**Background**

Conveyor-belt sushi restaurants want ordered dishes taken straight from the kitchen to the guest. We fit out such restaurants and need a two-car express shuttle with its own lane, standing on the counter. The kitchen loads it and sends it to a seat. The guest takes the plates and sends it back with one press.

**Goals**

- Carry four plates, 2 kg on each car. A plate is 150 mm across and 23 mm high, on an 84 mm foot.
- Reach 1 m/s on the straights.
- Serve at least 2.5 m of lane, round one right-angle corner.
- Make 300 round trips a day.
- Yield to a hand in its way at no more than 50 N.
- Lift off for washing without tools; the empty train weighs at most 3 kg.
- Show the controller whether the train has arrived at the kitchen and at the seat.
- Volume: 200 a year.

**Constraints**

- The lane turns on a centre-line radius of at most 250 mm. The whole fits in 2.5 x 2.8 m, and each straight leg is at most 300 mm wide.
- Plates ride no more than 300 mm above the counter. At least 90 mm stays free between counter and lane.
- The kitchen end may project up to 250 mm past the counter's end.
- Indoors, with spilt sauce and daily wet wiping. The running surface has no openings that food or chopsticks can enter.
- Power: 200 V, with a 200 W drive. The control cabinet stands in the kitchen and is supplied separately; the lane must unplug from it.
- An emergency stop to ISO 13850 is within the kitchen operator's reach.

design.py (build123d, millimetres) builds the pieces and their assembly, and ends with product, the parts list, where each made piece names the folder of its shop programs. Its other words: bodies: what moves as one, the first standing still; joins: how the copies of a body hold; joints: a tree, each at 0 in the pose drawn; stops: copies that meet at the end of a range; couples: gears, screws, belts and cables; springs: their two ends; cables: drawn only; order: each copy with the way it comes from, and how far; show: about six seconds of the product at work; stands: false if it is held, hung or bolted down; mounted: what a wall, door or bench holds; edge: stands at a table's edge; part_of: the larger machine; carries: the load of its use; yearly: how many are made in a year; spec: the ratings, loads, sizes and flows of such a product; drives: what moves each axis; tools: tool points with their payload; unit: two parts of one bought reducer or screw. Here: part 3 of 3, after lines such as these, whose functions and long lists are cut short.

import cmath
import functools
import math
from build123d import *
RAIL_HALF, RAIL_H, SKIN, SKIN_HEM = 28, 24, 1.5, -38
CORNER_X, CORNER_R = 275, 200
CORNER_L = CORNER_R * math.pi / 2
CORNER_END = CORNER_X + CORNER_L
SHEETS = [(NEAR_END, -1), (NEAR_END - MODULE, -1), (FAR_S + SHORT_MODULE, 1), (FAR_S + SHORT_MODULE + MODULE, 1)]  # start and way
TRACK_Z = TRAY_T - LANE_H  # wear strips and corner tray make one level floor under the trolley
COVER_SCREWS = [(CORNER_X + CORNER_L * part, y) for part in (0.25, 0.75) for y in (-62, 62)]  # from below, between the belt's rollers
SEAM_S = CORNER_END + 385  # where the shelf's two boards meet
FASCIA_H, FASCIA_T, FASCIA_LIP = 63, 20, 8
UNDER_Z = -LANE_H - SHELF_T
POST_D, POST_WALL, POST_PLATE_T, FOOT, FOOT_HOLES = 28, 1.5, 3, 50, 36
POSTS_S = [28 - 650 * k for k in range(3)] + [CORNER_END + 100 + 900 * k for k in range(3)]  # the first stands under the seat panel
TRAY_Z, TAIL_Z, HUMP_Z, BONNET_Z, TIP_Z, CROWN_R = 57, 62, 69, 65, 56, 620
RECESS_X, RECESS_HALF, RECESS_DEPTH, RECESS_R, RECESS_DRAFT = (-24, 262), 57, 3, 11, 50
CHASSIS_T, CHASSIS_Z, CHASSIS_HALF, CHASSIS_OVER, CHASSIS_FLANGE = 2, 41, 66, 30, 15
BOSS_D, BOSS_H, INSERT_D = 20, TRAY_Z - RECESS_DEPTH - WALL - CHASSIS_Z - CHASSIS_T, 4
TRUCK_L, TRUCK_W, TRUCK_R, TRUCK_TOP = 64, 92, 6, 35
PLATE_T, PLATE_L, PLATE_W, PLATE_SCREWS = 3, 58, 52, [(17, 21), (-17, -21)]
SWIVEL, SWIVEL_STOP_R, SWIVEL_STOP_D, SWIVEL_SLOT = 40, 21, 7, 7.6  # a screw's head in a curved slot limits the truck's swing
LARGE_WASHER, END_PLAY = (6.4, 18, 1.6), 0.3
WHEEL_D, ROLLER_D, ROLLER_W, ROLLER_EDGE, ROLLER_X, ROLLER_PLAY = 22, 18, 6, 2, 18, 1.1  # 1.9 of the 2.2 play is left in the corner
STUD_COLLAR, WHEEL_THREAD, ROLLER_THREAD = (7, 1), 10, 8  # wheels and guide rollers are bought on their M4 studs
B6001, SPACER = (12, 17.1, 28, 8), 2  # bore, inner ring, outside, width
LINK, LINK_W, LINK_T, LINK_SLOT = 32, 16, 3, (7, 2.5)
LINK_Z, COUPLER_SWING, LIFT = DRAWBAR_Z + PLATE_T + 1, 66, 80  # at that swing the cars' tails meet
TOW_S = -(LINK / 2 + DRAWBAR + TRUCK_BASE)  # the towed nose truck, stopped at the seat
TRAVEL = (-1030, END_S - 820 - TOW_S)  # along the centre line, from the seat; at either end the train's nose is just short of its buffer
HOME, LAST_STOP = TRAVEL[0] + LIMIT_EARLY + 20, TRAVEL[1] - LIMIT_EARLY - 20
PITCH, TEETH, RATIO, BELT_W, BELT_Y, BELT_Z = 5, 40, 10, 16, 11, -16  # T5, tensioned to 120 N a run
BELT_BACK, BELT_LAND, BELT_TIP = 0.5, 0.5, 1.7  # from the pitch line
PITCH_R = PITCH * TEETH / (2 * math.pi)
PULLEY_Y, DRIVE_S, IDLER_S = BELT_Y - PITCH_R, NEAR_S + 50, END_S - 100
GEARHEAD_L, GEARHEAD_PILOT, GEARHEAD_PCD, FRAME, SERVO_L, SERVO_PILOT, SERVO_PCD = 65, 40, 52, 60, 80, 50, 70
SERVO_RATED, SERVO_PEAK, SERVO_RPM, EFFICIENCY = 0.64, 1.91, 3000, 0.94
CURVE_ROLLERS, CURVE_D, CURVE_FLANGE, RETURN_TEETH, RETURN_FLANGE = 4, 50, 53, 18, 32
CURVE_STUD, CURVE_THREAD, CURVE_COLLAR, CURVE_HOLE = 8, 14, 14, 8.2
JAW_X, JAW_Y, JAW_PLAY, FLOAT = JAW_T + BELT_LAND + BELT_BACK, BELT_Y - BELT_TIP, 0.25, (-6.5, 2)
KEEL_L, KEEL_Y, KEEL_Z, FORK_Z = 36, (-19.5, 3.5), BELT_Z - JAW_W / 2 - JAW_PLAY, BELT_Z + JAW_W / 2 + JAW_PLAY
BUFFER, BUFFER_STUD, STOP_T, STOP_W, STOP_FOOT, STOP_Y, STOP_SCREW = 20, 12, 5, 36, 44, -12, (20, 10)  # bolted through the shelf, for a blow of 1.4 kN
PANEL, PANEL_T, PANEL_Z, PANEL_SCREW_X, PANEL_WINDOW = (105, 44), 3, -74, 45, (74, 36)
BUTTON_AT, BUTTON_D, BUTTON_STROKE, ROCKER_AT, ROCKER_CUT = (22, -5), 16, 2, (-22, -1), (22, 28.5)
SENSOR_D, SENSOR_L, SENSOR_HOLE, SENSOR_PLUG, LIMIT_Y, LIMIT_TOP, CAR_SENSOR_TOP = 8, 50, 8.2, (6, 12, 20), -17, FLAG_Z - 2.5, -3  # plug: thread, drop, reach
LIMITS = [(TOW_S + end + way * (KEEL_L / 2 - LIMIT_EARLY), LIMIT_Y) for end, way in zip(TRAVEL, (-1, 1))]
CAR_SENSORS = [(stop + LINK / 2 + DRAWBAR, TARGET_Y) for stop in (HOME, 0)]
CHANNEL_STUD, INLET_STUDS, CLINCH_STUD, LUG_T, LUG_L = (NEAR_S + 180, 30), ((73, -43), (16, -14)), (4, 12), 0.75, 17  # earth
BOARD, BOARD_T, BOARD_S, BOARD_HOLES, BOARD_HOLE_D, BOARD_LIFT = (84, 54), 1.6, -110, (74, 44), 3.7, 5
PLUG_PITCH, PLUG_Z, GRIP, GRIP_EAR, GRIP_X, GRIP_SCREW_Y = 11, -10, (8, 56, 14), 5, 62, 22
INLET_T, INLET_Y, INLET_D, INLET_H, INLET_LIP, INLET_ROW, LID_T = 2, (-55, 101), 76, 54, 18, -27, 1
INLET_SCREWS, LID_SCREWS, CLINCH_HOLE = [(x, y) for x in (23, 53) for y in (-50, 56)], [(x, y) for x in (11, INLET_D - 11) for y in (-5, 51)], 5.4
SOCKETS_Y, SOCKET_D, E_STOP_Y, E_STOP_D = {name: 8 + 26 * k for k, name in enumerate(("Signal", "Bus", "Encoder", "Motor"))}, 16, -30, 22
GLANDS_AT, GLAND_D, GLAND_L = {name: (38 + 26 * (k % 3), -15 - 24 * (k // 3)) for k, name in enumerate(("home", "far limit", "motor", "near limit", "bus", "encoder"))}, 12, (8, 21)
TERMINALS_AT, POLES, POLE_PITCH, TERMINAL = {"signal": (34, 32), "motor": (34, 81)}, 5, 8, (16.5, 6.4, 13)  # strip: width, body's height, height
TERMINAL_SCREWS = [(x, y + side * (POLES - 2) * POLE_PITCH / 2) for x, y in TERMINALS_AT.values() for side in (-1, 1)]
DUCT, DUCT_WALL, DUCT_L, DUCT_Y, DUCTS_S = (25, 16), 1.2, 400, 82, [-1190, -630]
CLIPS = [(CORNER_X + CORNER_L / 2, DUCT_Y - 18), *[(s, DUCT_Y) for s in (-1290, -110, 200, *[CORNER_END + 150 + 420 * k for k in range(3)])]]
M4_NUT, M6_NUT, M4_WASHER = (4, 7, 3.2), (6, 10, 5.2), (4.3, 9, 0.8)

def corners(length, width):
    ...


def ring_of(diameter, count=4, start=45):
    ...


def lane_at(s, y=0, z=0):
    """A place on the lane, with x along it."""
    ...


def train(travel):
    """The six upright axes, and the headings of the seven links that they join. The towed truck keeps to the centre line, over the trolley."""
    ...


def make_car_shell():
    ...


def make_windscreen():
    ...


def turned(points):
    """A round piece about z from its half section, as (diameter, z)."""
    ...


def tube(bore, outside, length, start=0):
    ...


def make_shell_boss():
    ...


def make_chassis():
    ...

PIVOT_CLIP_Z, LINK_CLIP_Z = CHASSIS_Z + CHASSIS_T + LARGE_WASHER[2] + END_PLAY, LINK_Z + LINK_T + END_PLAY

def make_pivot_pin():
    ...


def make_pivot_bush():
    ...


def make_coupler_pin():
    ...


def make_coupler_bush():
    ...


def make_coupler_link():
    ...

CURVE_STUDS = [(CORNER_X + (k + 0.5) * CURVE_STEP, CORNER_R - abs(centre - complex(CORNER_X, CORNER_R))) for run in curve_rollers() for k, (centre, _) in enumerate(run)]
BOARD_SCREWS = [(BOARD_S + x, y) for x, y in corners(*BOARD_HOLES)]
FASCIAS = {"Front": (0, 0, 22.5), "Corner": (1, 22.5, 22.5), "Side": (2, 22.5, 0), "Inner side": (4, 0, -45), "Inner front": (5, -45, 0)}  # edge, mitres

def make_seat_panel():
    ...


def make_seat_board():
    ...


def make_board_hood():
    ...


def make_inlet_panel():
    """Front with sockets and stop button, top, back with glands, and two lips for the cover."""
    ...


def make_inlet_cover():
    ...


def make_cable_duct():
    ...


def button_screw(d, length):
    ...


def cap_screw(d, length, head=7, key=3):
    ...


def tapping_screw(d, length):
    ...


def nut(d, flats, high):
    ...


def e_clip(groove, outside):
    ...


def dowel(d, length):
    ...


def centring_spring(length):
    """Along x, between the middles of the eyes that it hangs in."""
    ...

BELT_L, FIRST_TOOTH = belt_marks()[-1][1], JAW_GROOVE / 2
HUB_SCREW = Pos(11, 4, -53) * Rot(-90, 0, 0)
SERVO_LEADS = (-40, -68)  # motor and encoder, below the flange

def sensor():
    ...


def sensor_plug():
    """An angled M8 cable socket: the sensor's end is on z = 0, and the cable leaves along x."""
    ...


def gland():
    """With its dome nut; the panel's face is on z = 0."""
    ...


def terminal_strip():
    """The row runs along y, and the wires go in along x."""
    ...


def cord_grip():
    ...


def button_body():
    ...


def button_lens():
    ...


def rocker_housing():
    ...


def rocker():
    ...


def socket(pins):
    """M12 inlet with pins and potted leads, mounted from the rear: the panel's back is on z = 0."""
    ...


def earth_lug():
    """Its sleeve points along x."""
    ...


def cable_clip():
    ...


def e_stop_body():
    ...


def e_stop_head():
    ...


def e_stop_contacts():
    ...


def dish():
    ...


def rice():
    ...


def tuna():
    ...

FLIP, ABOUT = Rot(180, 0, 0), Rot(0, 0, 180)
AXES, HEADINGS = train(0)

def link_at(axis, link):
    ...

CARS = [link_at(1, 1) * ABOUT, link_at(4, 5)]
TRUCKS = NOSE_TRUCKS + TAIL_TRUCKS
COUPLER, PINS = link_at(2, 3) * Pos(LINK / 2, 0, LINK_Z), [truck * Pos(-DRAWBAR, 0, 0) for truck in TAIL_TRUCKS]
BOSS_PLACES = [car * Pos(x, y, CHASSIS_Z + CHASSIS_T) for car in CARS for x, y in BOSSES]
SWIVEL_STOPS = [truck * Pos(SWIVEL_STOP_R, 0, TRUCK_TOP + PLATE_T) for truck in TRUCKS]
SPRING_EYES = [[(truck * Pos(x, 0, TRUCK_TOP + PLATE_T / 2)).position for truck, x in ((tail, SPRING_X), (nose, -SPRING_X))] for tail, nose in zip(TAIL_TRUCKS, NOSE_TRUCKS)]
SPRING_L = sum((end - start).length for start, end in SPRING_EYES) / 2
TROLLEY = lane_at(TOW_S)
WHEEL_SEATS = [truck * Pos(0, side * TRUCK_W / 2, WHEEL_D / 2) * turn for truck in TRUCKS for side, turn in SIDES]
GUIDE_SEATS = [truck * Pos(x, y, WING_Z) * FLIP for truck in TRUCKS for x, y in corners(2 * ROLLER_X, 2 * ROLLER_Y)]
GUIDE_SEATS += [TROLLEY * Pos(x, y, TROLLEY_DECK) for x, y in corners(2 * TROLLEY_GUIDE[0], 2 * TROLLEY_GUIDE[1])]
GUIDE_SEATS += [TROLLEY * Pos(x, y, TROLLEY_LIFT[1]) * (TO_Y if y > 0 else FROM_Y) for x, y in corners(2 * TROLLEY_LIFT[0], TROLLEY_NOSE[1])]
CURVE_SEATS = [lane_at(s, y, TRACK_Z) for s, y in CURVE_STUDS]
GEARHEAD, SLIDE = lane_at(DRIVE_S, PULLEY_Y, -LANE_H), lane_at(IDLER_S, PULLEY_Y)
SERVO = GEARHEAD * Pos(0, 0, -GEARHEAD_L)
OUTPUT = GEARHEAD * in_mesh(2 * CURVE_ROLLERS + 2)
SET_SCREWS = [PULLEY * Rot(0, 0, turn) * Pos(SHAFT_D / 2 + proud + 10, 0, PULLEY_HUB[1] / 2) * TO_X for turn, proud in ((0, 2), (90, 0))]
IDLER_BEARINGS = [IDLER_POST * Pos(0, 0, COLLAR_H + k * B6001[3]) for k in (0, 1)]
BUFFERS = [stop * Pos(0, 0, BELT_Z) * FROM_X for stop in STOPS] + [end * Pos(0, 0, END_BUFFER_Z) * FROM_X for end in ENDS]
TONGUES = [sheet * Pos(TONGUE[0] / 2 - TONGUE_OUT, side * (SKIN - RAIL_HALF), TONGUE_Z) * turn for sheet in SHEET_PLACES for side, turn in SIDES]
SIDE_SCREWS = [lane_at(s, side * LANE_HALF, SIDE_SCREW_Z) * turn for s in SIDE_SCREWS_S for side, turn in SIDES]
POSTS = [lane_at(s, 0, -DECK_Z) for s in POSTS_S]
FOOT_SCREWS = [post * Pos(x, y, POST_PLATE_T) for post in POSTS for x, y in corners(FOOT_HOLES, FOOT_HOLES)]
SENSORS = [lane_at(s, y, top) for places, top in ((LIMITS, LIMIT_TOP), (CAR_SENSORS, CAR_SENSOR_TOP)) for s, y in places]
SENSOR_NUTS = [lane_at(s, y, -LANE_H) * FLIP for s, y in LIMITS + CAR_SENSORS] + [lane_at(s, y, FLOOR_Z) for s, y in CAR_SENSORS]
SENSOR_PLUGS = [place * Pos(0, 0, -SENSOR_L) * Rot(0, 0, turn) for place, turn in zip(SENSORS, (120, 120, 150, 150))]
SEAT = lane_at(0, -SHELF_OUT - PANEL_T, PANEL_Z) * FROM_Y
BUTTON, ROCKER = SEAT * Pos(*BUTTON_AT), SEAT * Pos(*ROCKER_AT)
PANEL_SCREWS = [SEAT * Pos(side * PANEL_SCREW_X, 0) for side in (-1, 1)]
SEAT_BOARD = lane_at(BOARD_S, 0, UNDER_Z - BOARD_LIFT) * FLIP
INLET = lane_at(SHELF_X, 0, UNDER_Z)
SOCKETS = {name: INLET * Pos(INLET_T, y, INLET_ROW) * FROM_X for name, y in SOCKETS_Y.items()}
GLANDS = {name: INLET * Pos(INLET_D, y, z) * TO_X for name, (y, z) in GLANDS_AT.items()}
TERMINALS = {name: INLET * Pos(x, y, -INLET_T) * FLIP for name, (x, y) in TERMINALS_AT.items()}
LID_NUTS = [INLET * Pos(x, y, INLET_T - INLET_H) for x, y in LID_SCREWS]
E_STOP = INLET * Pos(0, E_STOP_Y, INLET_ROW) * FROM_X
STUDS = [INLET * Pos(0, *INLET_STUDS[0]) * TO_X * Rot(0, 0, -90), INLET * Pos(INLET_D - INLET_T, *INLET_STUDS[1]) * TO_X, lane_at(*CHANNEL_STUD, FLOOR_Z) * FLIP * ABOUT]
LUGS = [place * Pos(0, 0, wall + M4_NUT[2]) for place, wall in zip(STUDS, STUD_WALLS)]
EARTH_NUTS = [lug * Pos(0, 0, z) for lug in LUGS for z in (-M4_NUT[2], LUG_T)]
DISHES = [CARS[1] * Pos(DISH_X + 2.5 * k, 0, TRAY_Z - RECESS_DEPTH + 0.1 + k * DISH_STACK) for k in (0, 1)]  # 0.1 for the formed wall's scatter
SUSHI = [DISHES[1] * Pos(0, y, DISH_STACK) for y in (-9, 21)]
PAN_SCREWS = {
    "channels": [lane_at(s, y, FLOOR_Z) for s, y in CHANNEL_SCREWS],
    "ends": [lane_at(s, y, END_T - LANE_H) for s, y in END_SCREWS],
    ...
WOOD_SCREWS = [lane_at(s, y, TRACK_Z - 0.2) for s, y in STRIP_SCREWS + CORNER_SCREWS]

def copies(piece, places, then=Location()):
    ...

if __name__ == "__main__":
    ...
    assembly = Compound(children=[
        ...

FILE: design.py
        *copies(button_screw(3, 10), [truck * Pos(x, y, TRUCK_TOP + PLATE_T) for truck in TRUCKS for x, y in PLATE_SCREWS]),  # Plate screw
        *copies(tube(4.2, 7, SPACER), SWIVEL_STOPS),  # Stop spacer
        *copies(cap_screw(4, 12), SWIVEL_STOPS, Pos(0, 0, SPACER)),  # Stop screw
        *copies(centring_spring(SPRING_L), [Plane((start + end) / 2, end - start, (0, 0, 1)).location for start, end in SPRING_EYES], Pos(-SPRING_L / 2, 0)),  # Centring spring
        *copies(make_pivot_pin(), TRUCKS),  # Pivot pin
        *copies(make_pivot_bush(), TRUCKS),  # Pivot bush
        *copies(tube(*LARGE_WASHER), TRUCKS, Pos(0, 0, CHASSIS_Z + CHASSIS_T)),  # Pivot washer
        *copies(e_clip(5, 11), TRUCKS, Pos(0, 0, PIVOT_CLIP_Z + 0.05)),  # Pivot clip
        COUPLER * make_coupler_link(),  # Coupler link-1
        *copies(make_coupler_pin(), PINS),  # Coupler pin
        *copies(make_coupler_bush(), PINS),  # Coupler bush
        *copies(e_clip(5, 11), PINS, Pos(0, 0, LINK_CLIP_Z + 0.05)),  # Coupler clip
        *copies(make_chassis(), CARS),  # Chassis
        *copies(make_car_shell(), CARS),  # Car shell
        *copies(make_windscreen(), CARS),  # Windscreen
        *copies(make_shell_boss(), BOSS_PLACES),  # Shell boss
        *copies(tube(3, INSERT_D, 5, -5), BOSS_PLACES, FLIP),  # Insert
        *copies(button_screw(3, 8), BOSS_PLACES, Pos(0, 0, -CHASSIS_T) * FLIP),  # Shell screw
        *copies(sensor(), SENSORS[:2]),  # Limit sensor
        *copies(sensor(), SENSORS[2:]),  # Car sensor
        *copies(nut(SENSOR_D, 13, 4), SENSOR_NUTS),  # Sensor nut
        *copies(sensor_plug(), SENSOR_PLUGS),  # Sensor plug
        SEAT * Pos(0, 0, -PANEL_T) * make_seat_panel(),  # Seat panel-1
        *copies(button_screw(4, 30), PANEL_SCREWS),  # Panel screw
        *copies(tube(*M4_WASHER), PANEL_SCREWS, Pos(0, 0, -PANEL_T - FASCIA_T) * FLIP),  # Panel washer
        *copies(nut(*M4_NUT), PANEL_SCREWS, Pos(0, 0, -PANEL_T - FASCIA_T - M4_WASHER[2]) * FLIP),  # Panel nut
        BUTTON * button_body(),  # Return button-1
        BUTTON * button_lens(),  # Return button lens-1
        BUTTON * Pos(0, 0, -PANEL_T) * FLIP * nut(BUTTON_D, 18, 3),  # Return button nut-1
        ROCKER * rocker_housing(),  # Seat switch-1
        ROCKER * rocker(),  # Seat switch rocker-1
        SEAT_BOARD * make_seat_board(),  # Seat board-1
        *copies(tube(BOARD_HOLE_D, 7, BOARD_LIFT), [lane_at(s, y, UNDER_Z - BOARD_LIFT) for s, y in BOARD_SCREWS]),  # Board spacer
        lane_at(BOARD_S, 0, UNDER_Z) * make_board_hood(),  # Board hood-1
        *copies(cord_grip(), [lane_at(BOARD_S + side * GRIP_X, 0, UNDER_Z) for side in (-1, 1)]),  # Cord grip
        *copies(make_cable_duct(), [lane_at(s, DUCT_Y, UNDER_Z - DUCT[1] / 2) for s in DUCTS_S]),  # Cable duct
        *copies(cable_clip(), [lane_at(s, y, UNDER_Z) for s, y in CLIPS]),  # Cable clip
        INLET * make_inlet_panel(),  # Inlet panel-1
        INLET * make_inlet_cover(),  # Inlet cover-1
        *copies(turned([(4, -0.9), (CLINCH_HOLE, -0.9), (CLINCH_HOLE, 0), (7.9, 0), (7.9, 2), (4, 2)]), LID_NUTS),  # Clinch nut
        *copies(button_screw(4, 8), LID_NUTS, Pos(0, 0, -INLET_T - LID_T) * FLIP),  # Inlet cover screw
        *copies(gland(), GLANDS.values()),  # Cable gland
        *copies(nut(GLAND_D, 15, 3), GLANDS.values(), Pos(0, 0, -INLET_T) * FLIP),  # Gland nut
        *copies(terminal_strip(), TERMINALS.values()),  # Terminal strip
        *copies(tapping_screw(2.2, 16), [INLET * Pos(x, y, -INLET_T - TERMINAL[1]) * FLIP for x, y in TERMINAL_SCREWS]),  # Terminal screw
        *copies(dowel(*CLINCH_STUD), STUDS[:2]),  # Earth stud
        STUDS[2] * FLIP * button_screw(4, 12),  # Earth screw-1
        *copies(nut(*M4_NUT), EARTH_NUTS),  # Earth nut
        *copies(earth_lug(), LUGS),  # Earth lug
        SOCKETS["Signal"] * socket(12),  # Signal socket-1
        SOCKETS["Bus"] * socket(5),  # Bus socket-1
        SOCKETS["Motor"] * socket(4),  # Motor socket-1
        SOCKETS["Encoder"] * socket(8),  # Encoder socket-1
        *copies(nut(SOCKET_D, 19, 3), SOCKETS.values(), Pos(0, 0, INLET_T)),  # Socket nut
        E_STOP * e_stop_body(),  # Emergency stop-1
        E_STOP * e_stop_head(),  # Emergency stop head-1
        E_STOP * Pos(0, 0, -INLET_T) * FLIP * tube(E_STOP_D, 29, 6),  # Emergency stop ring-1
        E_STOP * e_stop_contacts(),  # Emergency stop contacts-1
        *copies(dish(), DISHES),  # Sushi plate
        *copies(rice(), SUSHI),  # Rice
        *copies(tuna(), SUSHI),  # Tuna
    ])


# ---------------------------------------------------------------- product


def named(piece, *numbers):
    return [f"{piece}-{k}" for k in numbers]


def run_of(piece, first, count):
    return named(piece, *range(first, first + count))


def pan_screws(what):
    before = list(PAN_SCREWS)[: list(PAN_SCREWS).index(what)]
    return run_of("Pan screw", 1 + sum(len(PAN_SCREWS[other]) for other in before), len(PAN_SCREWS[what]))


def point(place, *at):
    return [round(v, 4) for v in (place * Pos(*at)).position]


def way(place, *toward):
    """A direction of a place, its z if none is given."""
    return [round(v, 6) for v in (place * Pos(*(toward or (0, 0, 1)))).position - place.position]


def thread(male, d, pitch, start, end):
    return {"male": male, "d": d, "pitch": pitch, "from": list(start), "to": list(end)}


def made(material, finish, *names):
    return {name: {"folder": name.lower().replace(" ", "_"), "material": material, "finish": finish} for name in names}


def bought(what, material, finish, grams, *threads, **more):
    return {"bought": what, "material": material, "finish": finish, "grams": grams, **({"threads": list(threads)} if threads else {}), **more}


def standard(what):
    return {"bought": what, "finish": "stainless steel"}


def on_stud(name, what, material, finish, grams, d, length, stud_grams):
    """A bought roller with its sealed ball bearing and threaded stud."""
    return {name: bought(what, material, finish, grams), f"{name} stud": bought(what, STAINLESS, "stainless steel", stud_grams, thread(True, d, {4: 0.7, 8: 1.25}[d], (0, 0, 0), (0, 0, -length)))}


STAINLESS, ACETAL = "stainless steel 304", "acetal (POM)"
SERVO_NAME = "AC servo motor 200 W 200 V, 0.64 N m, 3000 rpm, 60 mm flange, with 17-bit encoder"
GEARHEAD_NAME = "planetary gearbox 60 mm, 10:1, 15 N m, keyed shaft 14"
BELT_NAME = "timing belt T5, 16 wide, polyurethane with steel cords, open length"
BUTTON_NAME = "panel push button 16 mm, momentary, raised, 3 A, lit red 24 V"
ROCKER_NAME = "snap-in rocker switch, on-off, black, 24 V 6 A"
E_STOP_NAME = "mushroom emergency stop switch for a 22 mm hole, two break contacts, 24 V 6 A"

pieces = {
    **made("ABS", "#f4f5ef plastic", "Car shell", "Shell boss"),
    **made("resin", "black plastic", "Windscreen"),
    **made("aluminium 5052-H32", "aluminium", "Chassis"),
    **made(ACETAL, "white plastic", "Truck", "Pivot bush", "Trolley"),
    **made("phosphor bronze", "bronze", "Coupler bush"),
    **made("mild steel S235", "zinc steel", "Backing plate", "Pole piece", "Magnet yoke", "Sensor flag"),
    **made("stainless steel 303", "stainless steel", "Pivot pin", "Idler shaft"),
    **made(STAINLESS, "stainless steel", "Drawbar", "Coupler pin", "Coupler link", "Stop bracket", "Tension slide", "Post", "Post foot", "Post head", "Board hood", "Inlet panel", "Inlet cover"),
    **made(STAINLESS, "#2a2c2e paint", "Running sheet", "Short running sheet", "Splice tongue", "End plate"),
    **made("aluminium A356", "#2a2c2e paint", "Corner cover"),
    **made("aluminium 6061-T6", "black anodised aluminium", "Corner tray"),
    **made("aluminium 6063-T6", "aluminium", "Near channel", "Far channel"),
    **made("aluminium 6061-T6", "aluminium", "Idler", "Belt jaw"),
    **made("HDPE", "white plastic", "Wear strip", "Far wear strip"),
    **made("plywood", "oak", "Shelf", "Far shelf"),
    **made("oak", "oak", *[f"{name} fascia" for name in FASCIAS]),
    **made("acrylic", "#3a2412 plastic", "Seat panel"),
    **made("PVC", "grey plastic", "Cable duct"),
    **made("FR4", "green plastic", "Seat board"),
    "Pan screw": standard("TAPPING 3.5x16"),
    "Side screw": standard("TAPPING 3.5x9.5"),
    "Terminal screw": standard("TAPPING 2.2x16"),
    "Wood screw": standard("WOOD 4x20"),
    # Machine screws and studs carry a nylon locking patch, and nuts a drop of thread-locker.
    "Bracket bolt": standard("ISO7380 M6x35"),
    "Gearhead screw": standard("ISO7380 M5x10"),
    "Slide screw": standard("ISO7380 M5x16"),
    "Cover screw": standard("ISO7380 M4x35"),
    "Panel screw": standard("ISO7380 M4x30"),
    "Yoke screw": standard("ISO7380 M4x16"),
    "Earth screw": standard("ISO7380 M4x12"),
    "Inlet cover screw": standard("ISO7380 M4x8"),
    "Plate screw": standard("ISO7380 M3x10"),
    "Shell screw": standard("ISO7380 M3x8"),
    "Servo screw": standard("ISO4762 M4x16"),
    "Hub screw": standard("ISO4762 M4x16"),
    "Stop screw": standard("ISO4762 M4x12"),
    "Jack screw": standard("ISO4017 M6x50"),
    "Idler screw": standard("ISO10642 M4x16"),
    "Jaw screw": standard("ISO10642 M3x16"),
    "Flag screw": standard("ISO10642 M3x10"),
    "Set screw": standard("ISO4026 M5x10"),
    "Jaw pin": standard("ISO2338 3x8"),
    "Panel washer": standard("ISO7089 M4"),
    "Cover washer": standard("ISO7089 M4"),
    "Panel nut": standard("ISO4032 M4"),
    "Earth nut": standard("ISO4032 M4"),
    "Slide nut": standard("ISO4032 M5"),
    "Buffer nut": standard("ISO4032 M6"),
    "Bracket nut": standard("ISO4032 M6"),
    "Jack nut": standard("ISO4032 M6"),
    "Stud nut": standard("ISO4032 M8"),
    "Sensor nut": standard("ISO4035 M8x1"),
    "Clinch nut": standard("CLINCH M4"),
    "Earth stud": standard("STUD M4x12"),
    "Pivot clip": standard("DIN6799 5"),
    "Coupler clip": standard("DIN6799 5"),
    "Idler inner ring": standard("BEARING 6001"),
    "Idler outer ring": standard("BEARING 6001"),
    "Insert": {"bought": "INSERT M3x5"},
    "Sensor magnet": {"bought": "MAGNET 10x3"},
    **dict.fromkeys(("Pivot washer", "Bracket washer"), bought("large washer ISO 7093 M6, 18 x 1.6", STAINLESS, "stainless steel", 2.8)),
    # The foot screws go on 13 mm into the counter, and are drawn only down to its top
    "Foot screw": bought("pan-head tapping screw 3.5", STAINLESS, "stainless steel", 0.9, thread(True, 3.5, -1.3, (0, 0, 0), (0, 0, -POST_PLATE_T)), hosted=True),
    "Stop spacer": bought("spacer ring M4 x 2, bore 4.2, outside 7", STAINLESS, "stainless steel", 0.4),
    "Board spacer": bought("round spacer 5 long, bore 3.7, outside 7, nylon", "PA6", "white plastic", 0.1),
    "Cord grip": bought("split cord grip bar for three 4 mm cables, screw-on, nylon", "PA6", "black plastic", 4.5),
    "Cable clip": bought("self-adhesive cable clamp 25 x 18 with a latching bow, nylon", "PA6", "grey plastic", 1.4),
    "Cable gland": bought("cable gland M12 x 1.5 for 3 to 7 mm, IP68", "PA6", "grey plastic", 3.5, thread(True, GLAND_D, 1.5, (0, 0, 0), (0, 0, -GLAND_L[0]))),
    "Gland nut": bought("panel nut M12 x 1.5", "brass", "nickel", 2, thread(False, GLAND_D, 1.5, (0, 0, 0), (0, 0, 3))),
    "Terminal strip": bought("screw terminal strip, 5 poles, 8 mm pitch, 450 V 24 A", "PA6", "white plastic", 9),
    "Earth lug": bought("insulated crimp cable lug, eye 4.3, for 0.5 to 1.5 mm2", "copper", "tin", 0.6),
    "Circlip": bought("shaft circlip DIN 471 12 x 1, groove 11.5 x 1.1", "spring steel", "blackened steel", 0.5),
    "End plug": bought("snap-in plug for a 6.6 mm hole in 4 mm sheet, nylon", "PA6", "black plastic", 0.4),
    "Key": bought("parallel key DIN 6885 B 5 x 5 x 22", "steel C45", "steel", 4.3),
    "Magnet": bought("neodymium block magnet N42, 20 x 15 x 5, nickel-plated", "neodymium magnet", "nickel", 11.3),
    "Centring spring": bought("extension spring with loops, wire 0.6, outside 6, free length 112, 0.04 N/mm", "stainless spring steel 301", "stainless steel", 6),
    "Buffer": bought("rubber buffer 20 x 20 with one stud M6 x 12", "rubber", "black rubber", 14, thread(True, 6, 1, (0, 0, 0), (0, 0, -BUFFER_STUD))),
    **on_stud("Wheel", "polyurethane-tyred stud roller 22 x 6, M4 x 10", "TPU", "black rubber", 4, 4, WHEEL_THREAD, 3),
    **on_stud("Guide roller", "acetal-tyred stud roller 18 x 6, M4 x 8", ACETAL, "white plastic", 3.2, 4, ROLLER_THREAD, 2.8),
    **on_stud("Curve roller", "flanged plain belt idler 50 x 18 on a stud M8", "aluminium 6061", "aluminium", 115, CURVE_STUD, CURVE_THREAD, 39),
    **on_stud("Return idler", "flanged toothed belt idler T5, 18 teeth, 18 wide, on a stud M8", "aluminium 6061", "aluminium", 28, CURVE_STUD, CURVE_THREAD, 39),
    "Belt": bought(BELT_NAME, "TPU", "black rubber", round(0.038 * BELT_L), flexible=True),
    "Belt end": bought(BELT_NAME, "TPU", "black rubber", 1, flexible=True),
    "Belt tail": bought(BELT_NAME, "TPU", "black rubber", 0.05, flexible=True),
    "Pulley": bought("timing pulley T5, 40 teeth, 16 mm belt, bore 14, keyway", "aluminium 6061", "aluminium", 184, thread(False, 5, 0.8, (9, 0, 4), (20, 0, 4)), thread(False, 5, 0.8, (0, 7, 4), (0, 20, 4))),
    "Gearhead case": bought(GEARHEAD_NAME, "steel", "steel", 620, *[thread(False, 5, 0.8, (x, y, 0), (x, y, -10)) for x, y in ring_of(GEARHEAD_PCD)], *[thread(False, 4, 0.7, (x, y, -GEARHEAD_L), (x, y, 12 - GEARHEAD_L)) for x, y in ring_of(SERVO_PCD)]),
    "Gearhead output": bought(GEARHEAD_NAME, "steel", "steel", 280),
    "Gearhead input": bought(GEARHEAD_NAME, "steel", "steel", 110, thread(False, 4, 0.7, point(HUB_SCREW, 0, 0, -4.75), point(HUB_SCREW, 0, 0, -18))),
    "Servo stator": bought(SERVO_NAME, "aluminium", "black paint", 640),
    "Servo rotor": bought(SERVO_NAME, "steel", "steel", 220),

    **{name: bought(f"{kind}, M8 x 50 with plug, PNP 24 V 10 mA", STAINLESS, "stainless steel", 14, thread(True, SENSOR_D, 1, (0, 0, 0), (0, 0, -SENSOR_L)))
       for name, kind in (("Limit sensor", "inductive proximity sensor, range 4 mm, break contact"), ("Car sensor", "magnetic proximity sensor, switching at 15 mT"))},
    "Sensor plug": bought("angled cable socket M8, 3 pins, moulded on its cable", "PA6", "black plastic", 4, thread(False, SENSOR_D, 1, (0, 0, 0), (0, 0, SENSOR_PLUG[0]))),
    "Return button": bought(BUTTON_NAME, "PA6", "black plastic", 9, thread(True, BUTTON_D, 1, (0, 0, 0), (0, 0, -15))),
    "Return button lens": bought(BUTTON_NAME, "PC", "#ff2a1e plastic", 1),
    "Return button nut": bought(BUTTON_NAME, "brass", "nickel", 2.4, thread(False, BUTTON_D, 1, (0, 0, 0), (0, 0, 3))),
    "Seat switch": bought(ROCKER_NAME, "PA6", "black plastic", 9.4),
    "Seat switch rocker": bought(ROCKER_NAME, "PA6", "black plastic", 3.1),
    **{f"{name} socket": bought(f"circular connector M12 {kind}, male, panel, rear mount, {tail}", "brass", "nickel", 20, thread(True, SOCKET_D, 1.5, (0, 0, 0), (0, 0, 7))) for name, kind, tail in (
        ("Signal", "A, 12 pins, 30 V 1.5 A", "potted leads"), ("Motor", "S, 3 pins and earth, 630 V 12 A", "potted leads"), ("Bus", "B, 5 pins, 60 V 4 A", "moulded-on cable"), ("Encoder", "A, 8 pins, 30 V 2 A", "moulded-on cable"))},
    "Socket nut": bought("panel nut M16 x 1.5", "brass", "nickel", 2.8, thread(False, SOCKET_D, 1.5, (0, 0, 0), (0, 0, 3))),
    "Emergency stop": bought(E_STOP_NAME, "PA6", "yellow plastic", 14, thread(True, E_STOP_D, 1.5, (0, 0, 0), (0, 0, -13))),
    "Emergency stop head": bought(E_STOP_NAME, "PA6", "red plastic", 14),
    "Emergency stop ring": bought(E_STOP_NAME, "PA6", "grey plastic", 4, thread(False, E_STOP_D, 1.5, (0, 0, 0), (0, 0, 6))),
    "Emergency stop contacts": bought(E_STOP_NAME, "PA6", "grey plastic", 28),
    "Sushi plate": bought("melamine sushi plate 150 mm", "melamine", "#3c1496 plastic", 85, prop=True),
    "Rice": bought("nigiri rice", "food", "#f2ece6 plastic", 18, prop=True),
    "Tuna": bought("slice of tuna", "food", "#e2747c plastic", 12, prop=True),
}

# Wheels and rollers: the piece, its number, its seat, and the body that carries its stud
TRUCK_BODIES = ["left nose truck", "right nose truck", "left tail truck", "right tail truck"]
ROLLERS = [(piece, k, seat, carrier) for piece, seats, carriers in (
    ("Wheel", WHEEL_SEATS, [body for body in TRUCK_BODIES for _ in range(2)]),
    ("Guide roller", GUIDE_SEATS, [body for body in TRUCK_BODIES for _ in range(4)] + ["trolley"] * 8),
    ("Curve roller", CURVE_SEATS[:CURVE_ROLLERS], ["lane"] * CURVE_ROLLERS),
    ("Return idler", CURVE_SEATS[CURVE_ROLLERS:], ["lane"] * CURVE_ROLLERS),
) for k, (seat, carrier) in enumerate(zip(seats, carriers), 1)]
TRUCK_TOPS = [*named("Backing plate", 1, 2), *named("Drawbar", 1, 2)]
SHEET_NAMES = [*run_of("Running sheet", 1, len(SHEETS)), "Short running sheet-1"]
PROPS = [f"{piece}-{k}" for piece in ("Sushi plate", "Rice", "Tuna") for k in (1, 2)]

bodies = {"lane": ["Shelf-1"]}
joins, joints, springs = [], [], []
for k, body in enumerate(TRUCK_BODIES, 1):
    bodies[body] = [f"Truck-{k}", TRUCK_TOPS[k - 1], f"Stop spacer-{k}", f"Stop screw-{k}", f"Pivot pin-{k}", f"Pivot clip-{k}", *run_of("Plate screw", 2 * k - 1, 2)]
    joins += [[f"Pivot pin-{k}", f"Truck-{k}", "press"], [f"Pivot clip-{k}", f"Pivot pin-{k}", "snap"], [f"Pivot bush-{k}", f"Chassis-{2 - k % 2}", "press"]]
for k, car in enumerate(("left car", "right car"), 1):
    bosses, nose, tail = range(4 * k - 3, 4 * k + 1), TRUCK_BODIES[k - 1], TRUCK_BODIES[k + 1]
    bodies[car] = [f"Car shell-{k}", f"Windscreen-{k}", f"Chassis-{k}", *named("Pivot bush", k, k + 2), *named("Pivot washer", k, k + 2), *[f"{piece}-{n}" for piece in ("Shell boss", "Insert", "Shell screw") for n in bosses]]
    bodies[tail] += [f"Coupler pin-{k}", f"Coupler clip-{k}", f"Centring spring-{k}"]
    springs.append({"copy": f"Centring spring-{k}", **{end: [body, point(Pos(eye))] for end, body, eye in zip(("from", "to"), (tail, nose), SPRING_EYES[k - 1])}})
    joins += [[f"Windscreen-{k}", f"Car shell-{k}", "glue"], *[[f"Shell boss-{n}", f"Car shell-{k}", "glue"] for n in bosses], *[[f"Insert-{n}", f"Shell boss-{n}", "press"] for n in bosses]]  # the inserts are melted in, not pressed cold
    joins += [[f"Coupler pin-{k}", f"Drawbar-{k}", "weld"], [f"Coupler clip-{k}", f"Coupler pin-{k}", "snap"], [f"Coupler bush-{k}", "Coupler link-1", "press"]]
    joins += [[f"Idler outer ring-{k}", "Idler-1", "press"], [f"Rice-{k}", "Sushi plate-2", "rests"], [f"Tuna-{k}", f"Rice-{k}", "rests"], [f"Cable duct-{k}", "Shelf-1", "glue"]]
bodies["right car"] += PROPS
bodies["left nose truck"] += named("Magnet", 1, 2) + named("Pole piece", 1, 2)
bodies["right tail truck"] += ["Sensor magnet-1"]
joins += [[f"Pole piece-{n}", other, "glue"] for n in (1, 2) for other in (f"Magnet-{n}", "Backing plate-1")] + [["Sensor magnet-1", "Truck-4", "press"]]
bodies["coupler"] = ["Coupler link-1", *named("Coupler bush", 1, 2)]
bodies["near run"], bodies["corner run"] = ["Belt tail-1"], ["Belt tail-2"]
bodies["trolley"] = ["Trolley-1", "Magnet yoke-1", "Yoke screw-1", *named("Magnet", 3, 4), "Sensor flag-1", *named("Flag screw", 1, 2)]
bodies["belt clamp"] = [*named("Belt jaw", 1, 2), *run_of("Jaw screw", 1, 4), "Jaw pin-1", *named("Belt end", 1, 2)]
bodies["pulley"] = ["Gearhead output-1", "Key-1", "Pulley-1", *named("Set screw", 1, 2)]
bodies["rotor"] = ["Servo rotor-1", "Gearhead input-1", "Hub screw-1"]
bodies["return button"] = ["Return button lens-1"]
bodies["idler"] = ["Idler-1", *named("Idler outer ring", 1, 2)]
joins += [[f"{name} fascia-1", "Shelf-1", "glue"] for name in FASCIAS] + [[f"{name}-1", "Far shelf-1", "glue"] for name in ("Shelf", "Side fascia", "Inner side fascia")]
joins += [[f"Cable clip-{k}", "Shelf-1" if s < SEAM_S else "Far shelf-1", "glue"] for k, (s, _) in enumerate(CLIPS, 1)]
joins += [[f"Post-{k}", f"Post {plate}-{k}", "weld"] for k in range(1, len(POSTS) + 1) for plate in ("foot", "head")]  # TIG
joins += [[tongue, sheet, "weld"] for k, sheet in enumerate(SHEET_NAMES) for tongue in run_of("Splice tongue", 2 * k + 1, 2)]  # two spots each
joins += [[magnet, "Magnet yoke-1", "glue"] for magnet in named("Magnet", 3, 4)] + [[name, "Inlet panel-1", "press"] for name in run_of("Clinch nut", 1, len(LID_NUTS)) + named("Earth stud", 1, 2)]
joins += [["Jaw pin-1", "Belt jaw-1", "press"], ["Servo rotor-1", "Gearhead input-1", "clamp"], ["Circlip-1", "Idler shaft-1", "snap"], ["Seat switch-1", "Seat panel-1", "snap"], ["End plug-1", "End plate-1", "snap"]]
joins += [["Sushi plate-1", "Car shell-2", "rests"], ["Sushi plate-2", "Sushi plate-1", "rests"]]

CORNER_IN, CORNER_OUT = CORNER_X - TOW_S, CORNER_END - TOW_S
CURVE_FLOAT = round(CORNER_R - CURVE_STUDS[0][1] + CURVE_D / 2 + BELT_BACK - (CORNER_R - BELT_Y), 1)  # how far the curve rollers push the belt out
ON_PATH = point(TROLLEY, 0, 0, RAIL_H / 2)
joints += [
    {"name": "travel", "type": "slide", "on": "lane", "moves": "near run", "at": ON_PATH, "axis": [1, 0, 0], "range": [TRAVEL[0], CORNER_IN]},
    {"name": "corner", "type": "hinge", "on": "near run", "moves": "corner run", "at": point(TROLLEY, 0, CORNER_R, RAIL_H / 2), "axis": [0, 0, 1], "range": [0, 90], "after": {"travel": CORNER_IN, "belt clamp": -CURVE_FLOAT, "lift off": LIFT}},
    {"name": "far leg", "type": "slide", "on": "corner run", "moves": "trolley", "at": ON_PATH, "axis": [1, 0, 0], "range": [0, round(TRAVEL[1] - CORNER_OUT)], "after": {"travel": CORNER_IN, "corner": 90, "lift off": LIFT}},
    {"name": "belt clamp", "type": "slide", "on": "trolley", "moves": "belt clamp", "at": point(TROLLEY, 0, sum(KEEL_Y) / 2, BELT_Z), "axis": [0, 1, 0], "range": list(FLOAT)},
]
# The trolley's magnets draw those of the left nose truck with 95 N through the rail's roof, and let go at about 32 N along it;
# a full train needs 15 N. For cleaning it is pushed off the trolley and lifted with a hand under each car.
joints.append({"name": "lift off", "type": "slide", "on": "trolley", "moves": "left nose truck", "at": point(TROLLEY, 0, 0, RAIL_H), "axis": [0, 0, 1], "range": [0, LIFT], "comes_out": True, "lifts_off": True})
CHAIN = ["left nose truck", "left car", "left tail truck", "coupler", "right tail truck", "right car", "right nose truck"]
SWIVELS = ["left nose swivel", "left tail swivel", "left coupler pin", "right coupler pin", "right tail swivel", "right nose swivel"]
# The swivels work on the rail, which steers them; only a lifted train lets one of them through its range alone
for k, name in enumerate(SWIVELS):
    height, swing = (LINK_Z + LINK_T / 2, COUPLER_SWING) if "pin" in name else (CHASSIS_Z, SWIVEL)
    turned_by = HEADINGS[k + 1] - HEADINGS[k]
    joints.append({"name": name, "type": "hinge", "on": CHAIN[k], "moves": CHAIN[k + 1], "at": point(link_at(k, k), 0, 0, height), "axis": [0, 0, 1], "range": [round(side * swing - turned_by, 1) for side in (-1, 1)], "after": {"lift off": LIFT}})
for name, place in (("pulley", GEARHEAD), ("rotor", SERVO), ("idler", IDLER_BEARINGS[1])):
    joints.append({"name": name, "type": "hinge", "on": "lane", "moves": name, "at": point(place), "axis": [0, 0, 1]})
joints.append({"name": "return button", "type": "slide", "on": "lane", "moves": "return button", "at": point(BUTTON), "axis": way(BUTTON, 0, 0, -1), "range": [0, BUTTON_STROKE]})
for piece, k, seat, carrier in ROLLERS:
    name = f"{piece.lower()} {k}"
    bodies[name] = [f"{piece}-{k}"]
    bodies[carrier] += [f"{piece} stud-{k}"]
    joints.append({"name": name, "type": "hinge", "on": carrier, "moves": name, "at": point(seat, 0, 0, BELT_Z - TRACK_Z if carrier == "lane" else STUD_COLLAR[1] + ROLLER_W / 2), "axis": way(seat)})

# ---------------------------------------------------------------- order of assembly

ABOVE, BELOW, ALONG, BACK = [0, 0, 1], [0, 0, -1], [1, 0, 0], [-1, 0, 0]


def put(names, side=None, travel=40):
    return {"put": [names] if isinstance(names, str) else list(names), **({"from": side, "travel": travel} if side else {})}


def aside(name, steps, side, travel):
    """A group that is built on the bench and then put in."""
    return [{"group": name, "steps": steps}, put(f"@{name}", side, travel)]


def rollers_on(body):
    return [put([f"{piece} stud-{k}", f"{piece}-{k}"], way(seat), 20) for piece, k, seat, carrier in ROLLERS if carrier == body]


def truck_steps(k):
    steps = [put(f"Truck-{k}"), put(f"Pivot pin-{k}", BELOW)]
    if k > 2:
        steps += [*([put("Sensor magnet-1", BELOW, 10)] if k == 4 else []), *aside(f"drawbar {k - 2}", [put(TRUCK_TOPS[k - 1]), put(f"Coupler pin-{k - 2}", BELOW, 15)], ABOVE, 25)]
    else:
        steps += [put(TRUCK_TOPS[k - 1], ABOVE, 20), *[put(named(name, 1, 2), BELOW) for name in ("Pole piece", "Magnet") if k == 1]]
    steps += [put(name, ABOVE, 20) for name in (run_of("Plate screw", 2 * k - 1, 2), f"Stop spacer-{k}", f"Stop screw-{k}")]
    return [*steps, *rollers_on(TRUCK_BODIES[k - 1])]


def car_steps(k):
    steps = [put(f"Chassis-{k}"), put(named("Pivot bush", k, k + 2), BELOW, 20)]
    for truck in (k, k + 2):
        steps += [*aside(f"truck {truck}", truck_steps(truck), BELOW, 30), put(f"Pivot washer-{truck}", ABOVE, 10), put(f"Pivot clip-{truck}", way(TRUCKS[truck - 1], -1, 0, 0), 12)]
    return [*steps, {"put": [f"Centring spring-{k}"], "in_place": "threaded"}]


def shell_steps(k):
    bosses = [step for n in range(4 * k - 3, 4 * k + 1) for step in aside(f"boss {n}", [put(f"Shell boss-{n}"), put(f"Insert-{n}", BELOW, 10)], BELOW, 50)]
    shell = [put(f"Car shell-{k}"), put(f"Windscreen-{k}", way(CARS[k - 1], 1, 0, 0.3), 40), *bosses]
    return [*aside(f"shell {k}", shell, ABOVE, 60), put(run_of("Shell screw", 4 * k - 3, 4), BELOW)]


def earth_steps(k, stud):
    out = way(STUDS[k - 1])
    return [put(stud, way(STUDS[k - 1], 0, 0, -1), 15), *[put(name, out, 15) for name in (f"Earth nut-{2 * k - 1}", f"Earth lug-{k}", f"Earth nut-{2 * k}")]]


train_steps = [*car_steps(1), *aside("right chassis", car_steps(2), ALONG, 40)]
train_steps += aside("coupler", [put("Coupler link-1"), put(named("Coupler bush", 1, 2), BELOW, 10)], ABOVE, 20)
train_steps += [*[put(f"Coupler clip-{k}", way(PINS[k - 1], -1, 0, 0), 10) for k in (1, 2)], *shell_steps(1), *shell_steps(2)]

order = [put("Shelf-1"), put("Far shelf-1", [0, 1, 0]), *[put(f"{name} fascia-1", BELOW) for name in FASCIAS]]
for k in range(1, len(POSTS) + 1):
    order += aside(f"post {k}", [put(f"Post-{k}"), put(f"Post foot-{k}", BELOW, 10), put(f"Post head-{k}", ABOVE, 10)], BELOW, 50)
order += [put(pan_screws("posts"), BELOW, 20), *aside("near channel", [put("Near channel-1"), *earth_steps(3, "Earth screw-1")], ABOVE, 40)]
order += aside("corner tray", [put("Corner tray-1"), *rollers_on("lane"), put(run_of("Stud nut", 1, len(CURVE_SEATS)), BELOW, 15)], ABOVE, 50)
order += [put(name, ABOVE) for name in ("Far channel-1", ["Wear strip-1", "Far wear strip-1"], pan_screws("channels"), run_of("Wood screw", 1, len(WOOD_SCREWS)))]
order += [put(["Gearhead case-1", "Gearhead input-1", "Gearhead output-1"], BELOW, 60), put(run_of("Gearhead screw", 1, 4), ABOVE)]
order += [put(["Servo stator-1", "Servo rotor-1"], BELOW, 35), put(run_of("Servo screw", 1, 4), BELOW, 20), put("Hub screw-1", [0, 1, 0], 45)]
order += [put("Key-1", way(OUTPUT, 1, 0, 0), 10), *aside("pulley", [put("Pulley-1"), *[put(f"Set screw-{k}", way(place), 14) for k, place in enumerate(SET_SCREWS, 1)]], ABOVE, 45)]
idler = [put("Idler-1"), *[put([f"Idler inner ring-{k}", f"Idler outer ring-{k}"], BELOW, 25) for k in (2, 1)]]
tensioner = [put("Tension slide-1"), put("Idler shaft-1", ABOVE, 10), put("Idler screw-1", BELOW, 20), *aside("idler", idler, ABOVE, 30), put("Circlip-1", ABOVE, 10)]
order += [*aside("tensioner", tensioner, ABOVE, 50), put(named("Slide screw", 1, 2), ABOVE), put(named("Slide nut", 1, 2), BELOW)]
for k, (bracket, place) in enumerate(zip([*named("Stop bracket", 1, 2), *named("End plate", 1, 2)], BUFFERS), 1):
    order += aside(f"buffer {k}", [put(bracket), put(f"Buffer-{k}", way(place), 25), put(f"Buffer nut-{k}", way(place, 0, 0, -1), 20)], ABOVE, 50)
order += [put(run_of("Bracket bolt", 1, 4) + pan_screws("ends"), ABOVE), *[put(run_of(name, 1, 4), BELOW, 15) for name in ("Bracket washer", "Bracket nut")]]
order += [put(named("Jack nut", 1, 2), ABOVE), put("Jack screw-1", [0, 1, 0], 55), put("End plug-1", BACK, 15)]
order += [put(named("Limit sensor", 1, 2) + named("Car sensor", 1, 2), BELOW, 70), put(run_of("Sensor nut", 1, 4), BELOW, 50), put(named("Sensor nut", 5, 6), ABOVE), put(run_of("Sensor plug", 1, 4), BELOW, 20)]
clamp = [put("Belt jaw-1"), put("Jaw pin-1", BELOW, 10), *[put(name, ALONG, 20) for name in (["Belt end-1", "Belt tail-1"], ["Belt end-2", "Belt tail-2"], "Belt jaw-2", named("Jaw screw", 3, 4))], put(named("Jaw screw", 1, 2), BACK, 20)]
trolley = [put("Trolley-1"), put("Magnet yoke-1", ABOVE, 20), put("Yoke screw-1", ABOVE), put(named("Magnet", 3, 4), ABOVE, 20), *rollers_on("trolley"), *aside("belt clamp", clamp, BELOW, 35)]
trolley += [put(name, BELOW, 20) for name in ("Sensor flag-1", named("Flag screw", 1, 2))]
order += [*aside("trolley", trolley, ABOVE, 60), {"put": ["Belt-1"], "in_place": "wound"}]
panel = [put("Seat panel-1"), put(["Return button-1", "Return button lens-1"], way(SEAT)), put("Return button nut-1", way(SEAT, 0, 0, -1)), put(["Seat switch-1", "Seat switch rocker-1"], way(SEAT))]
order += [*aside("seat panel", panel, way(SEAT), 40), put(named("Panel screw", 1, 2), way(SEAT)), *[put(named(name, 1, 2), way(SEAT, 0, 0, -1), 15) for name in ("Panel washer", "Panel nut")]]
order += [put(name, BELOW) for name in (run_of("Board spacer", 1, 4), "Seat board-1", pan_screws("board"), named("Cord grip", 1, 2), pan_screws("grips"), "Board hood-1", pan_screws("hood"), named("Cable duct", 1, 2), run_of("Cable clip", 1, len(CLIPS)))]
box = [put("Inlet panel-1"), put(run_of("Clinch nut", 1, len(LID_NUTS)), ABOVE, 10), *earth_steps(1, "Earth stud-1"), *earth_steps(2, "Earth stud-2")]
box += [put([f"{name} socket-1" for name in SOCKETS], ALONG, 20), put(run_of("Socket nut", 1, len(SOCKETS)), BACK, 20), put(run_of("Cable gland", 1, len(GLANDS)), ALONG, 15), put(run_of("Gland nut", 1, len(GLANDS)), BACK, 12)]
box += [put(["Emergency stop-1", "Emergency stop head-1"], BACK, 20), put("Emergency stop ring-1", ALONG, 14)]
order += [*aside("junction box", box, BELOW, 70), *[put(name, BELOW, 60) for name in (pan_screws("inlet"), named("Terminal strip", 1, 2), run_of("Terminal screw", 1, len(TERMINAL_SCREWS)))]]
order += [{"put": ["Emergency stop contacts-1"], "path": [[8, 0, 0], [0, 0, -60]]}, put("Inlet cover-1", BELOW, 60), put(run_of("Inlet cover screw", 1, len(LID_NUTS)), BELOW, 15)]
for k in (2, 1, 4, 3, 5):  # from each end toward the corner, so that every sheet comes down over its neighbour's tongues
    tongues = [put(f"Splice tongue-{n}", way(TONGUES[n - 1]), 10) for n in (2 * k - 1, 2 * k)]
    order += aside(f"sheet {k}", [put(SHEET_NAMES[k - 1]), *tongues], ABOVE, 110)
order += [put("Corner cover-1", ABOVE, 70), *[put(run_of(name, 1, len(COVER_SCREWS)), BELOW) for name in ("Cover washer", "Cover screw")]]
order += [put(f"Side screw-{k}", way(place), 15) for k, place in enumerate(SIDE_SCREWS, 1)]
order += [put(run_of("Foot screw", 1, len(FOOT_SCREWS)), ABOVE, 20), *aside("train", train_steps, ABOVE, 60), *[put(name, ABOVE) for name in PROPS]]

# ---------------------------------------------------------------- wiring
# The cabinet in the kitchen (breaker, servo drive, safety relay, 24 V supply, controller) is left out; its four cables plug into the junction box.
# Motor rail: 200 V three-phase from the servo drive, 1.6 A rated, 4.8 A peak -> Motor socket (12 A) -> motor terminal strip -> gland -> 4 x 0.75 mm2 -> servo. No brake.
#   The strip's earth pole also goes to the stud inside the box, and the stud on its back to that on the near channel.
#   The drive's torque limit is set to the motor's rated torque, and no ramp is steeper than the 3 m/s2 that the magnets hold a full train at.
# Encoder rail: 5 V 0.15 A from the servo drive -> Encoder socket -> gland -> shielded twisted pairs -> encoder.
# Control rail: 24 V 1 A from the cabinet's supply.
#   Bus socket -> gland -> 24 V, 0 V and RS-485 -> seat board J1 (0.5 A fuse, 5 V regulator); J2 passes the bus on to the next seat.
#   Seat board J3 -> return button and its lamp; J4 -> seat sensor; J5 -> seat switch. The buzzer is on the board.
#   Signal socket, pins 1 to 5 -> signal terminal strip (24 V, 0 V, three outputs) -> glands -> plugs of the home sensor and both limit sensors (the drive's latched over-travel inputs).
#   Signal socket, pins 6 to 9 -> the emergency stop's two contacts -> safety relay: the drive ramps down, and its torque is cut 0.4 s later (stop category 1).
# No cable moves, and none reaches the train.

DUCT_Z = UNDER_Z - DUCT[1] / 2


def cable(d, finish, *through):
    return {"d": d, "finish": finish, "through": [["lane", list(at), list(toward)] for at, toward in through]}


def homeward(s, y, z=DUCT_Z):
    """A point on the way to the kitchen end."""
    return point(lane_at(s, y, z)), way(lane_at(s), -1, 0, 0)


def ducted(dy, start):
    """Through each duct and clip that lies between start and the kitchen end."""
    marks = [(s + x, DUCT_Y) for s in DUCTS_S for x in (DUCT_L + 10, -10)] + [(s + x, y) for s, y in CLIPS for x in (10, -10)]
    return [homeward(s, y + dy) for s, y in sorted(marks, reverse=True) if s < start]


def through(name):
    """In at that gland."""
    return [(point(GLANDS[name], 0, 0, z), BACK) for z in (GLAND_L[1] + 5, -GLAND_L[0])]


def socket_back(name, dy=0):
    return point(SOCKETS[name], 0, dy, -13), BACK


def pole(strip, k, side):
    """Where a wire goes into a terminal, from the glands' side (1) or the sockets' (-1)."""
    return point(TERMINALS[strip], side * (TERMINAL[0] / 2 - 2), (k - (POLES - 1) / 2) * -POLE_PITCH, TERMINAL[1] / 2), BACK


def from_sensor(k):
    return [(point(SENSOR_PLUGS[k], SENSOR_PLUG[2] + x, 0, -SENSOR_PLUG[1]), way(SENSOR_PLUGS[k], 1, 0, 0)) for x in (0, 5)]


def from_servo(k):
    return point(SERVO, 0, FRAME / 2 + 6, SERVO_LEADS[k]), (0, 1, 0)


def at_lug(k, sign):
    """At a lug's sleeve: leaving it (1) or arriving (-1)."""
    return point(LUGS[k], LUG_L, 0, 4.3 / 2), way(LUGS[k], sign, 0, 0)


def on_board(plug):
    """From a plug at the seat board's end out through the cord grip."""
    side, row = PLUGS[plug]
    return [(point(lane_at(BOARD_S + side * x, row * PLUG_PITCH, UNDER_Z + PLUG_Z)), (side, 0, 0)) for x in (BOARD[0] / 2 - 1, GRIP_X + GRIP[0])]


PLUGS = {"J1": (-1, 1), "J2": (-1, -1), "J3": (1, -1), "J4": (1, 1), "J5": (1, 0)}  # on the seat board: end and row
cables = [
    cable(6.5, "orange rubber", from_servo(0), (point(SERVO, 35, 95, -38), (0.8, 0.6, 0)), (point(SERVO, 70, 111, -3), ABOVE), (point(GLANDS["motor"], 0, 0, 70), BACK), *through("motor")),
    cable(5.5, "green rubber", from_servo(1), (point(SERVO, 10, 95, -55), (0.4, 0.7, 0.6)), (point(SERVO, 25, 111, -17), ABOVE), *through("encoder"), socket_back("Encoder")),
    cable(4, "grey rubber", *on_board("J1"), (point(lane_at(BOARD_S - 90, 30, DUCT_Z)), (-0.1, 1, 0)), (point(lane_at(BOARD_S - 93, 68, DUCT_Z)), (-0.1, 1, 0)), *ducted(0, DUCTS_S[1] + DUCT_L + 20), *through("bus"), socket_back("Bus")),
    cable(4, "black rubber", *from_sensor(0), homeward(POSTS_S[2], GLANDS_AT["near limit"][0], UNDER_Z + GLANDS_AT["near limit"][1]), *through("near limit")),
    cable(4, "black rubber", *from_sensor(1), *ducted(5, LIMITS[1][0]), *through("far limit")),
    cable(4, "black rubber", *from_sensor(2), *ducted(-5, CAR_SENSORS[0][0]), *through("home")),
    cable(4, "black rubber", *on_board("J4"), (point(lane_at(0, 50, DUCT_Z - 4)), (0.8, 0.6, 0)), *[(at, [-v for v in toward]) for at, toward in from_sensor(3)[::-1]]),
    cable(4, "grey rubber", *on_board("J3"), (point(BUTTON, -22, 3, -60), (0.8, -0.5, -0.2)), (point(BUTTON, 0, 0, -33), (0, -1, 0))),
    cable(4, "grey rubber", *on_board("J5"), (point(ROCKER, 0, 4, -44), (0, -1, 0)), (point(ROCKER, 0, 4, -26), (0, -1, 0))),
    cable(2.5, "#7fae2a plastic", at_lug(1, 1), homeward(DRIVE_S, CHANNEL_STUD[1], UNDER_Z - 45)[:1] + (ALONG,), *[(point(LUGS[2], LUG_L + 9, 0, z), ABOVE) for z in (24, 11)], at_lug(2, -1)),
]
# The cores inside the junction box
for k, finish in enumerate(("#7fae2a plastic", "brown plastic", "black plastic", "grey plastic")):
    cables += [cable(1.8, finish, through("motor")[1], pole("motor", k, 1)), cable(1.8, finish, pole("motor", k, -1), socket_back("Motor", 2 * k - 3))]
cables += [cable(1.8, "#7fae2a plastic", pole("motor", 0, -1), (point(LUGS[0], LUG_L + 14, 0, 9), way(LUGS[0], 0, 0, -1)), at_lug(0, -1))]
for k, name in enumerate(("near limit", "home", "far limit"), 2):
    cables += [cable(1.2, finish, through(name)[1], pole("signal", n, 1)) for n, finish in ((0, "brown plastic"), (1, "blue plastic"), (k, "black plastic"))]
cables += [cable(1.2, "white plastic", pole("signal", k, -1), socket_back("Signal", 1.5 * k - 3)) for k in range(POLES)]
cables += [cable(1.2, "yellow plastic", (point(E_STOP, x, y, -47), ALONG), (point(E_STOP, x, 22, -55), (0, 1, 0)), socket_back("Signal", -4)) for x, y in corners(24, 10)]

# ---------------------------------------------------------------- show


def pose(travel):
    """The trolley at that distance along its path, and each swivel as the rail steers it."""
    headings = train(travel)[1]
    turn = min(max(travel - CORNER_IN, 0), CORNER_L)
    path = {"travel": min(travel, CORNER_IN), "corner": round(math.degrees(turn / CORNER_R), 2), "far leg": round(max(travel - CORNER_OUT, 0), 1), "belt clamp": -CURVE_FLOAT if 0 < turn < CORNER_L else 0}
    swivels = {name: round(headings[k + 1] - headings[k] - HEADINGS[k + 1] + HEADINGS[k], 2) for k, name in enumerate(SWIVELS)}
    wheels = {f"wheel {k}": round(math.degrees(2 * travel / WHEEL_D) * round(way(seat)[1]), 1) for k, seat in enumerate(WHEEL_SEATS, 1)}
    return {**path, **swivels, **wheels}


def trip(start, end, seconds, step=12):
    """A run with a gentle start and stop, in short moves wherever the train is in the corner."""
    count = round(abs(end - start) / step)
    marks = [round(start + (end - start) * k / count) for k in range(count + 1)]
    marks = {t for k, t in enumerate(marks) if -90 < t < CORNER_OUT + step or k % 8 == 0 or k == count}
    marks = sorted(marks | {t for t in (CORNER_IN, CORNER_OUT) if start < t < end}, reverse=end < start)
    clock = lambda t: seconds * math.acos(1 - 2 * (t - start) / (end - start)) / math.pi
    return [{"move": pose(b), "seconds": round(clock(b) - clock(a), 3), "steady": True} for a, b in zip(marks, marks[1:])]


PULL = RATIO * EFFICIENCY * 1000 / PITCH_R  # N at the belt for each N m of the servo

product = {
    "name": "Two-car sushi express shuttle with its lane",
    "yearly": 200,
    "part_of": "sushi conveyor counter",
    "pieces": pieces,
    "bodies": bodies,
    "joins": joins,
    "joints": joints,
    "springs": springs,
    "stops": [
        {"joint": "travel", "at": TRAVEL[0], "between": ["Trolley-1", "Buffer-1"]},
        {"joint": "far leg", "at": round(TRAVEL[1] - CORNER_OUT), "between": ["Trolley-1", "Buffer-2"]},
        *[{"joint": "belt clamp", "at": end, "between": ["Jaw pin-1", "Sensor flag-1"]} for end in FLOAT],
    ],
    "couples": [
        {"follows": "pulley", "drive": "travel", "ratio": -360 / (PITCH * TEETH), "between": ["Pulley-1", "Belt tail-1"], "belt": "Belt-1"},
        *[{"follows": f"{piece.lower()} {k}", "drive": "pulley", "between": [f"{piece}-{k}", "Pulley-1"], "belt": "Belt-1", "crossed": piece == "Curve roller"} for piece, k, _, carrier in ROLLERS if carrier == "lane"],
        {"follows": "idler", "drive": "pulley", "between": ["Idler-1", "Pulley-1"], "belt": "Belt-1"},
        {"follows": "rotor", "drive": "pulley", "ratio": RATIO, "between": ["Gearhead input-1", "Gearhead output-1"], "unit": True},
    ],
    # These ratings hold at the trolley; the train gets only what the magnets pass on
    "drives": [{"joint": "travel", "by": ["Servo stator-1", "Servo rotor-1"], "rated": round(SERVO_RATED * PULL), "peak": round(SERVO_PEAK * PULL), "speed": SERVO_RPM / RATIO / 60 * PITCH * TEETH, "brake": False}],
    "tools": [{"on": f"Car shell-{k}", "at": point(car, sum(RECESS_X) / 2, 0, TRAY_Z - RECESS_DEPTH), "payload_kg": 2} for k, car in enumerate(CARS, 1)],
    "carries": [{"on": named("Car shell", 1, 2), "newtons": 40}],
    "cables": cables,
    "order": order,
    "show": [*[{"move": {"return button": depth}, "seconds": 0.2} for depth in (BUTTON_STROKE, 0)], *trip(0, HOME, 1.4), *trip(HOME, LAST_STOP, 4.5), {"light": True, "seconds": 0.4}],
    "stands": False,
    "mounted": run_of("Post foot", 1, len(POSTS)),
    "edge": [-1, 0, -DRIVE_S - FRAME],  # the drive overhangs the counter's end, so that it comes off downward
    "spec": {"grams": 44000, "volts": 200, "watts": 200},  # the mass is an estimate: train 2 kg, lane 6 kg a metre, drive, shelf and posts
}
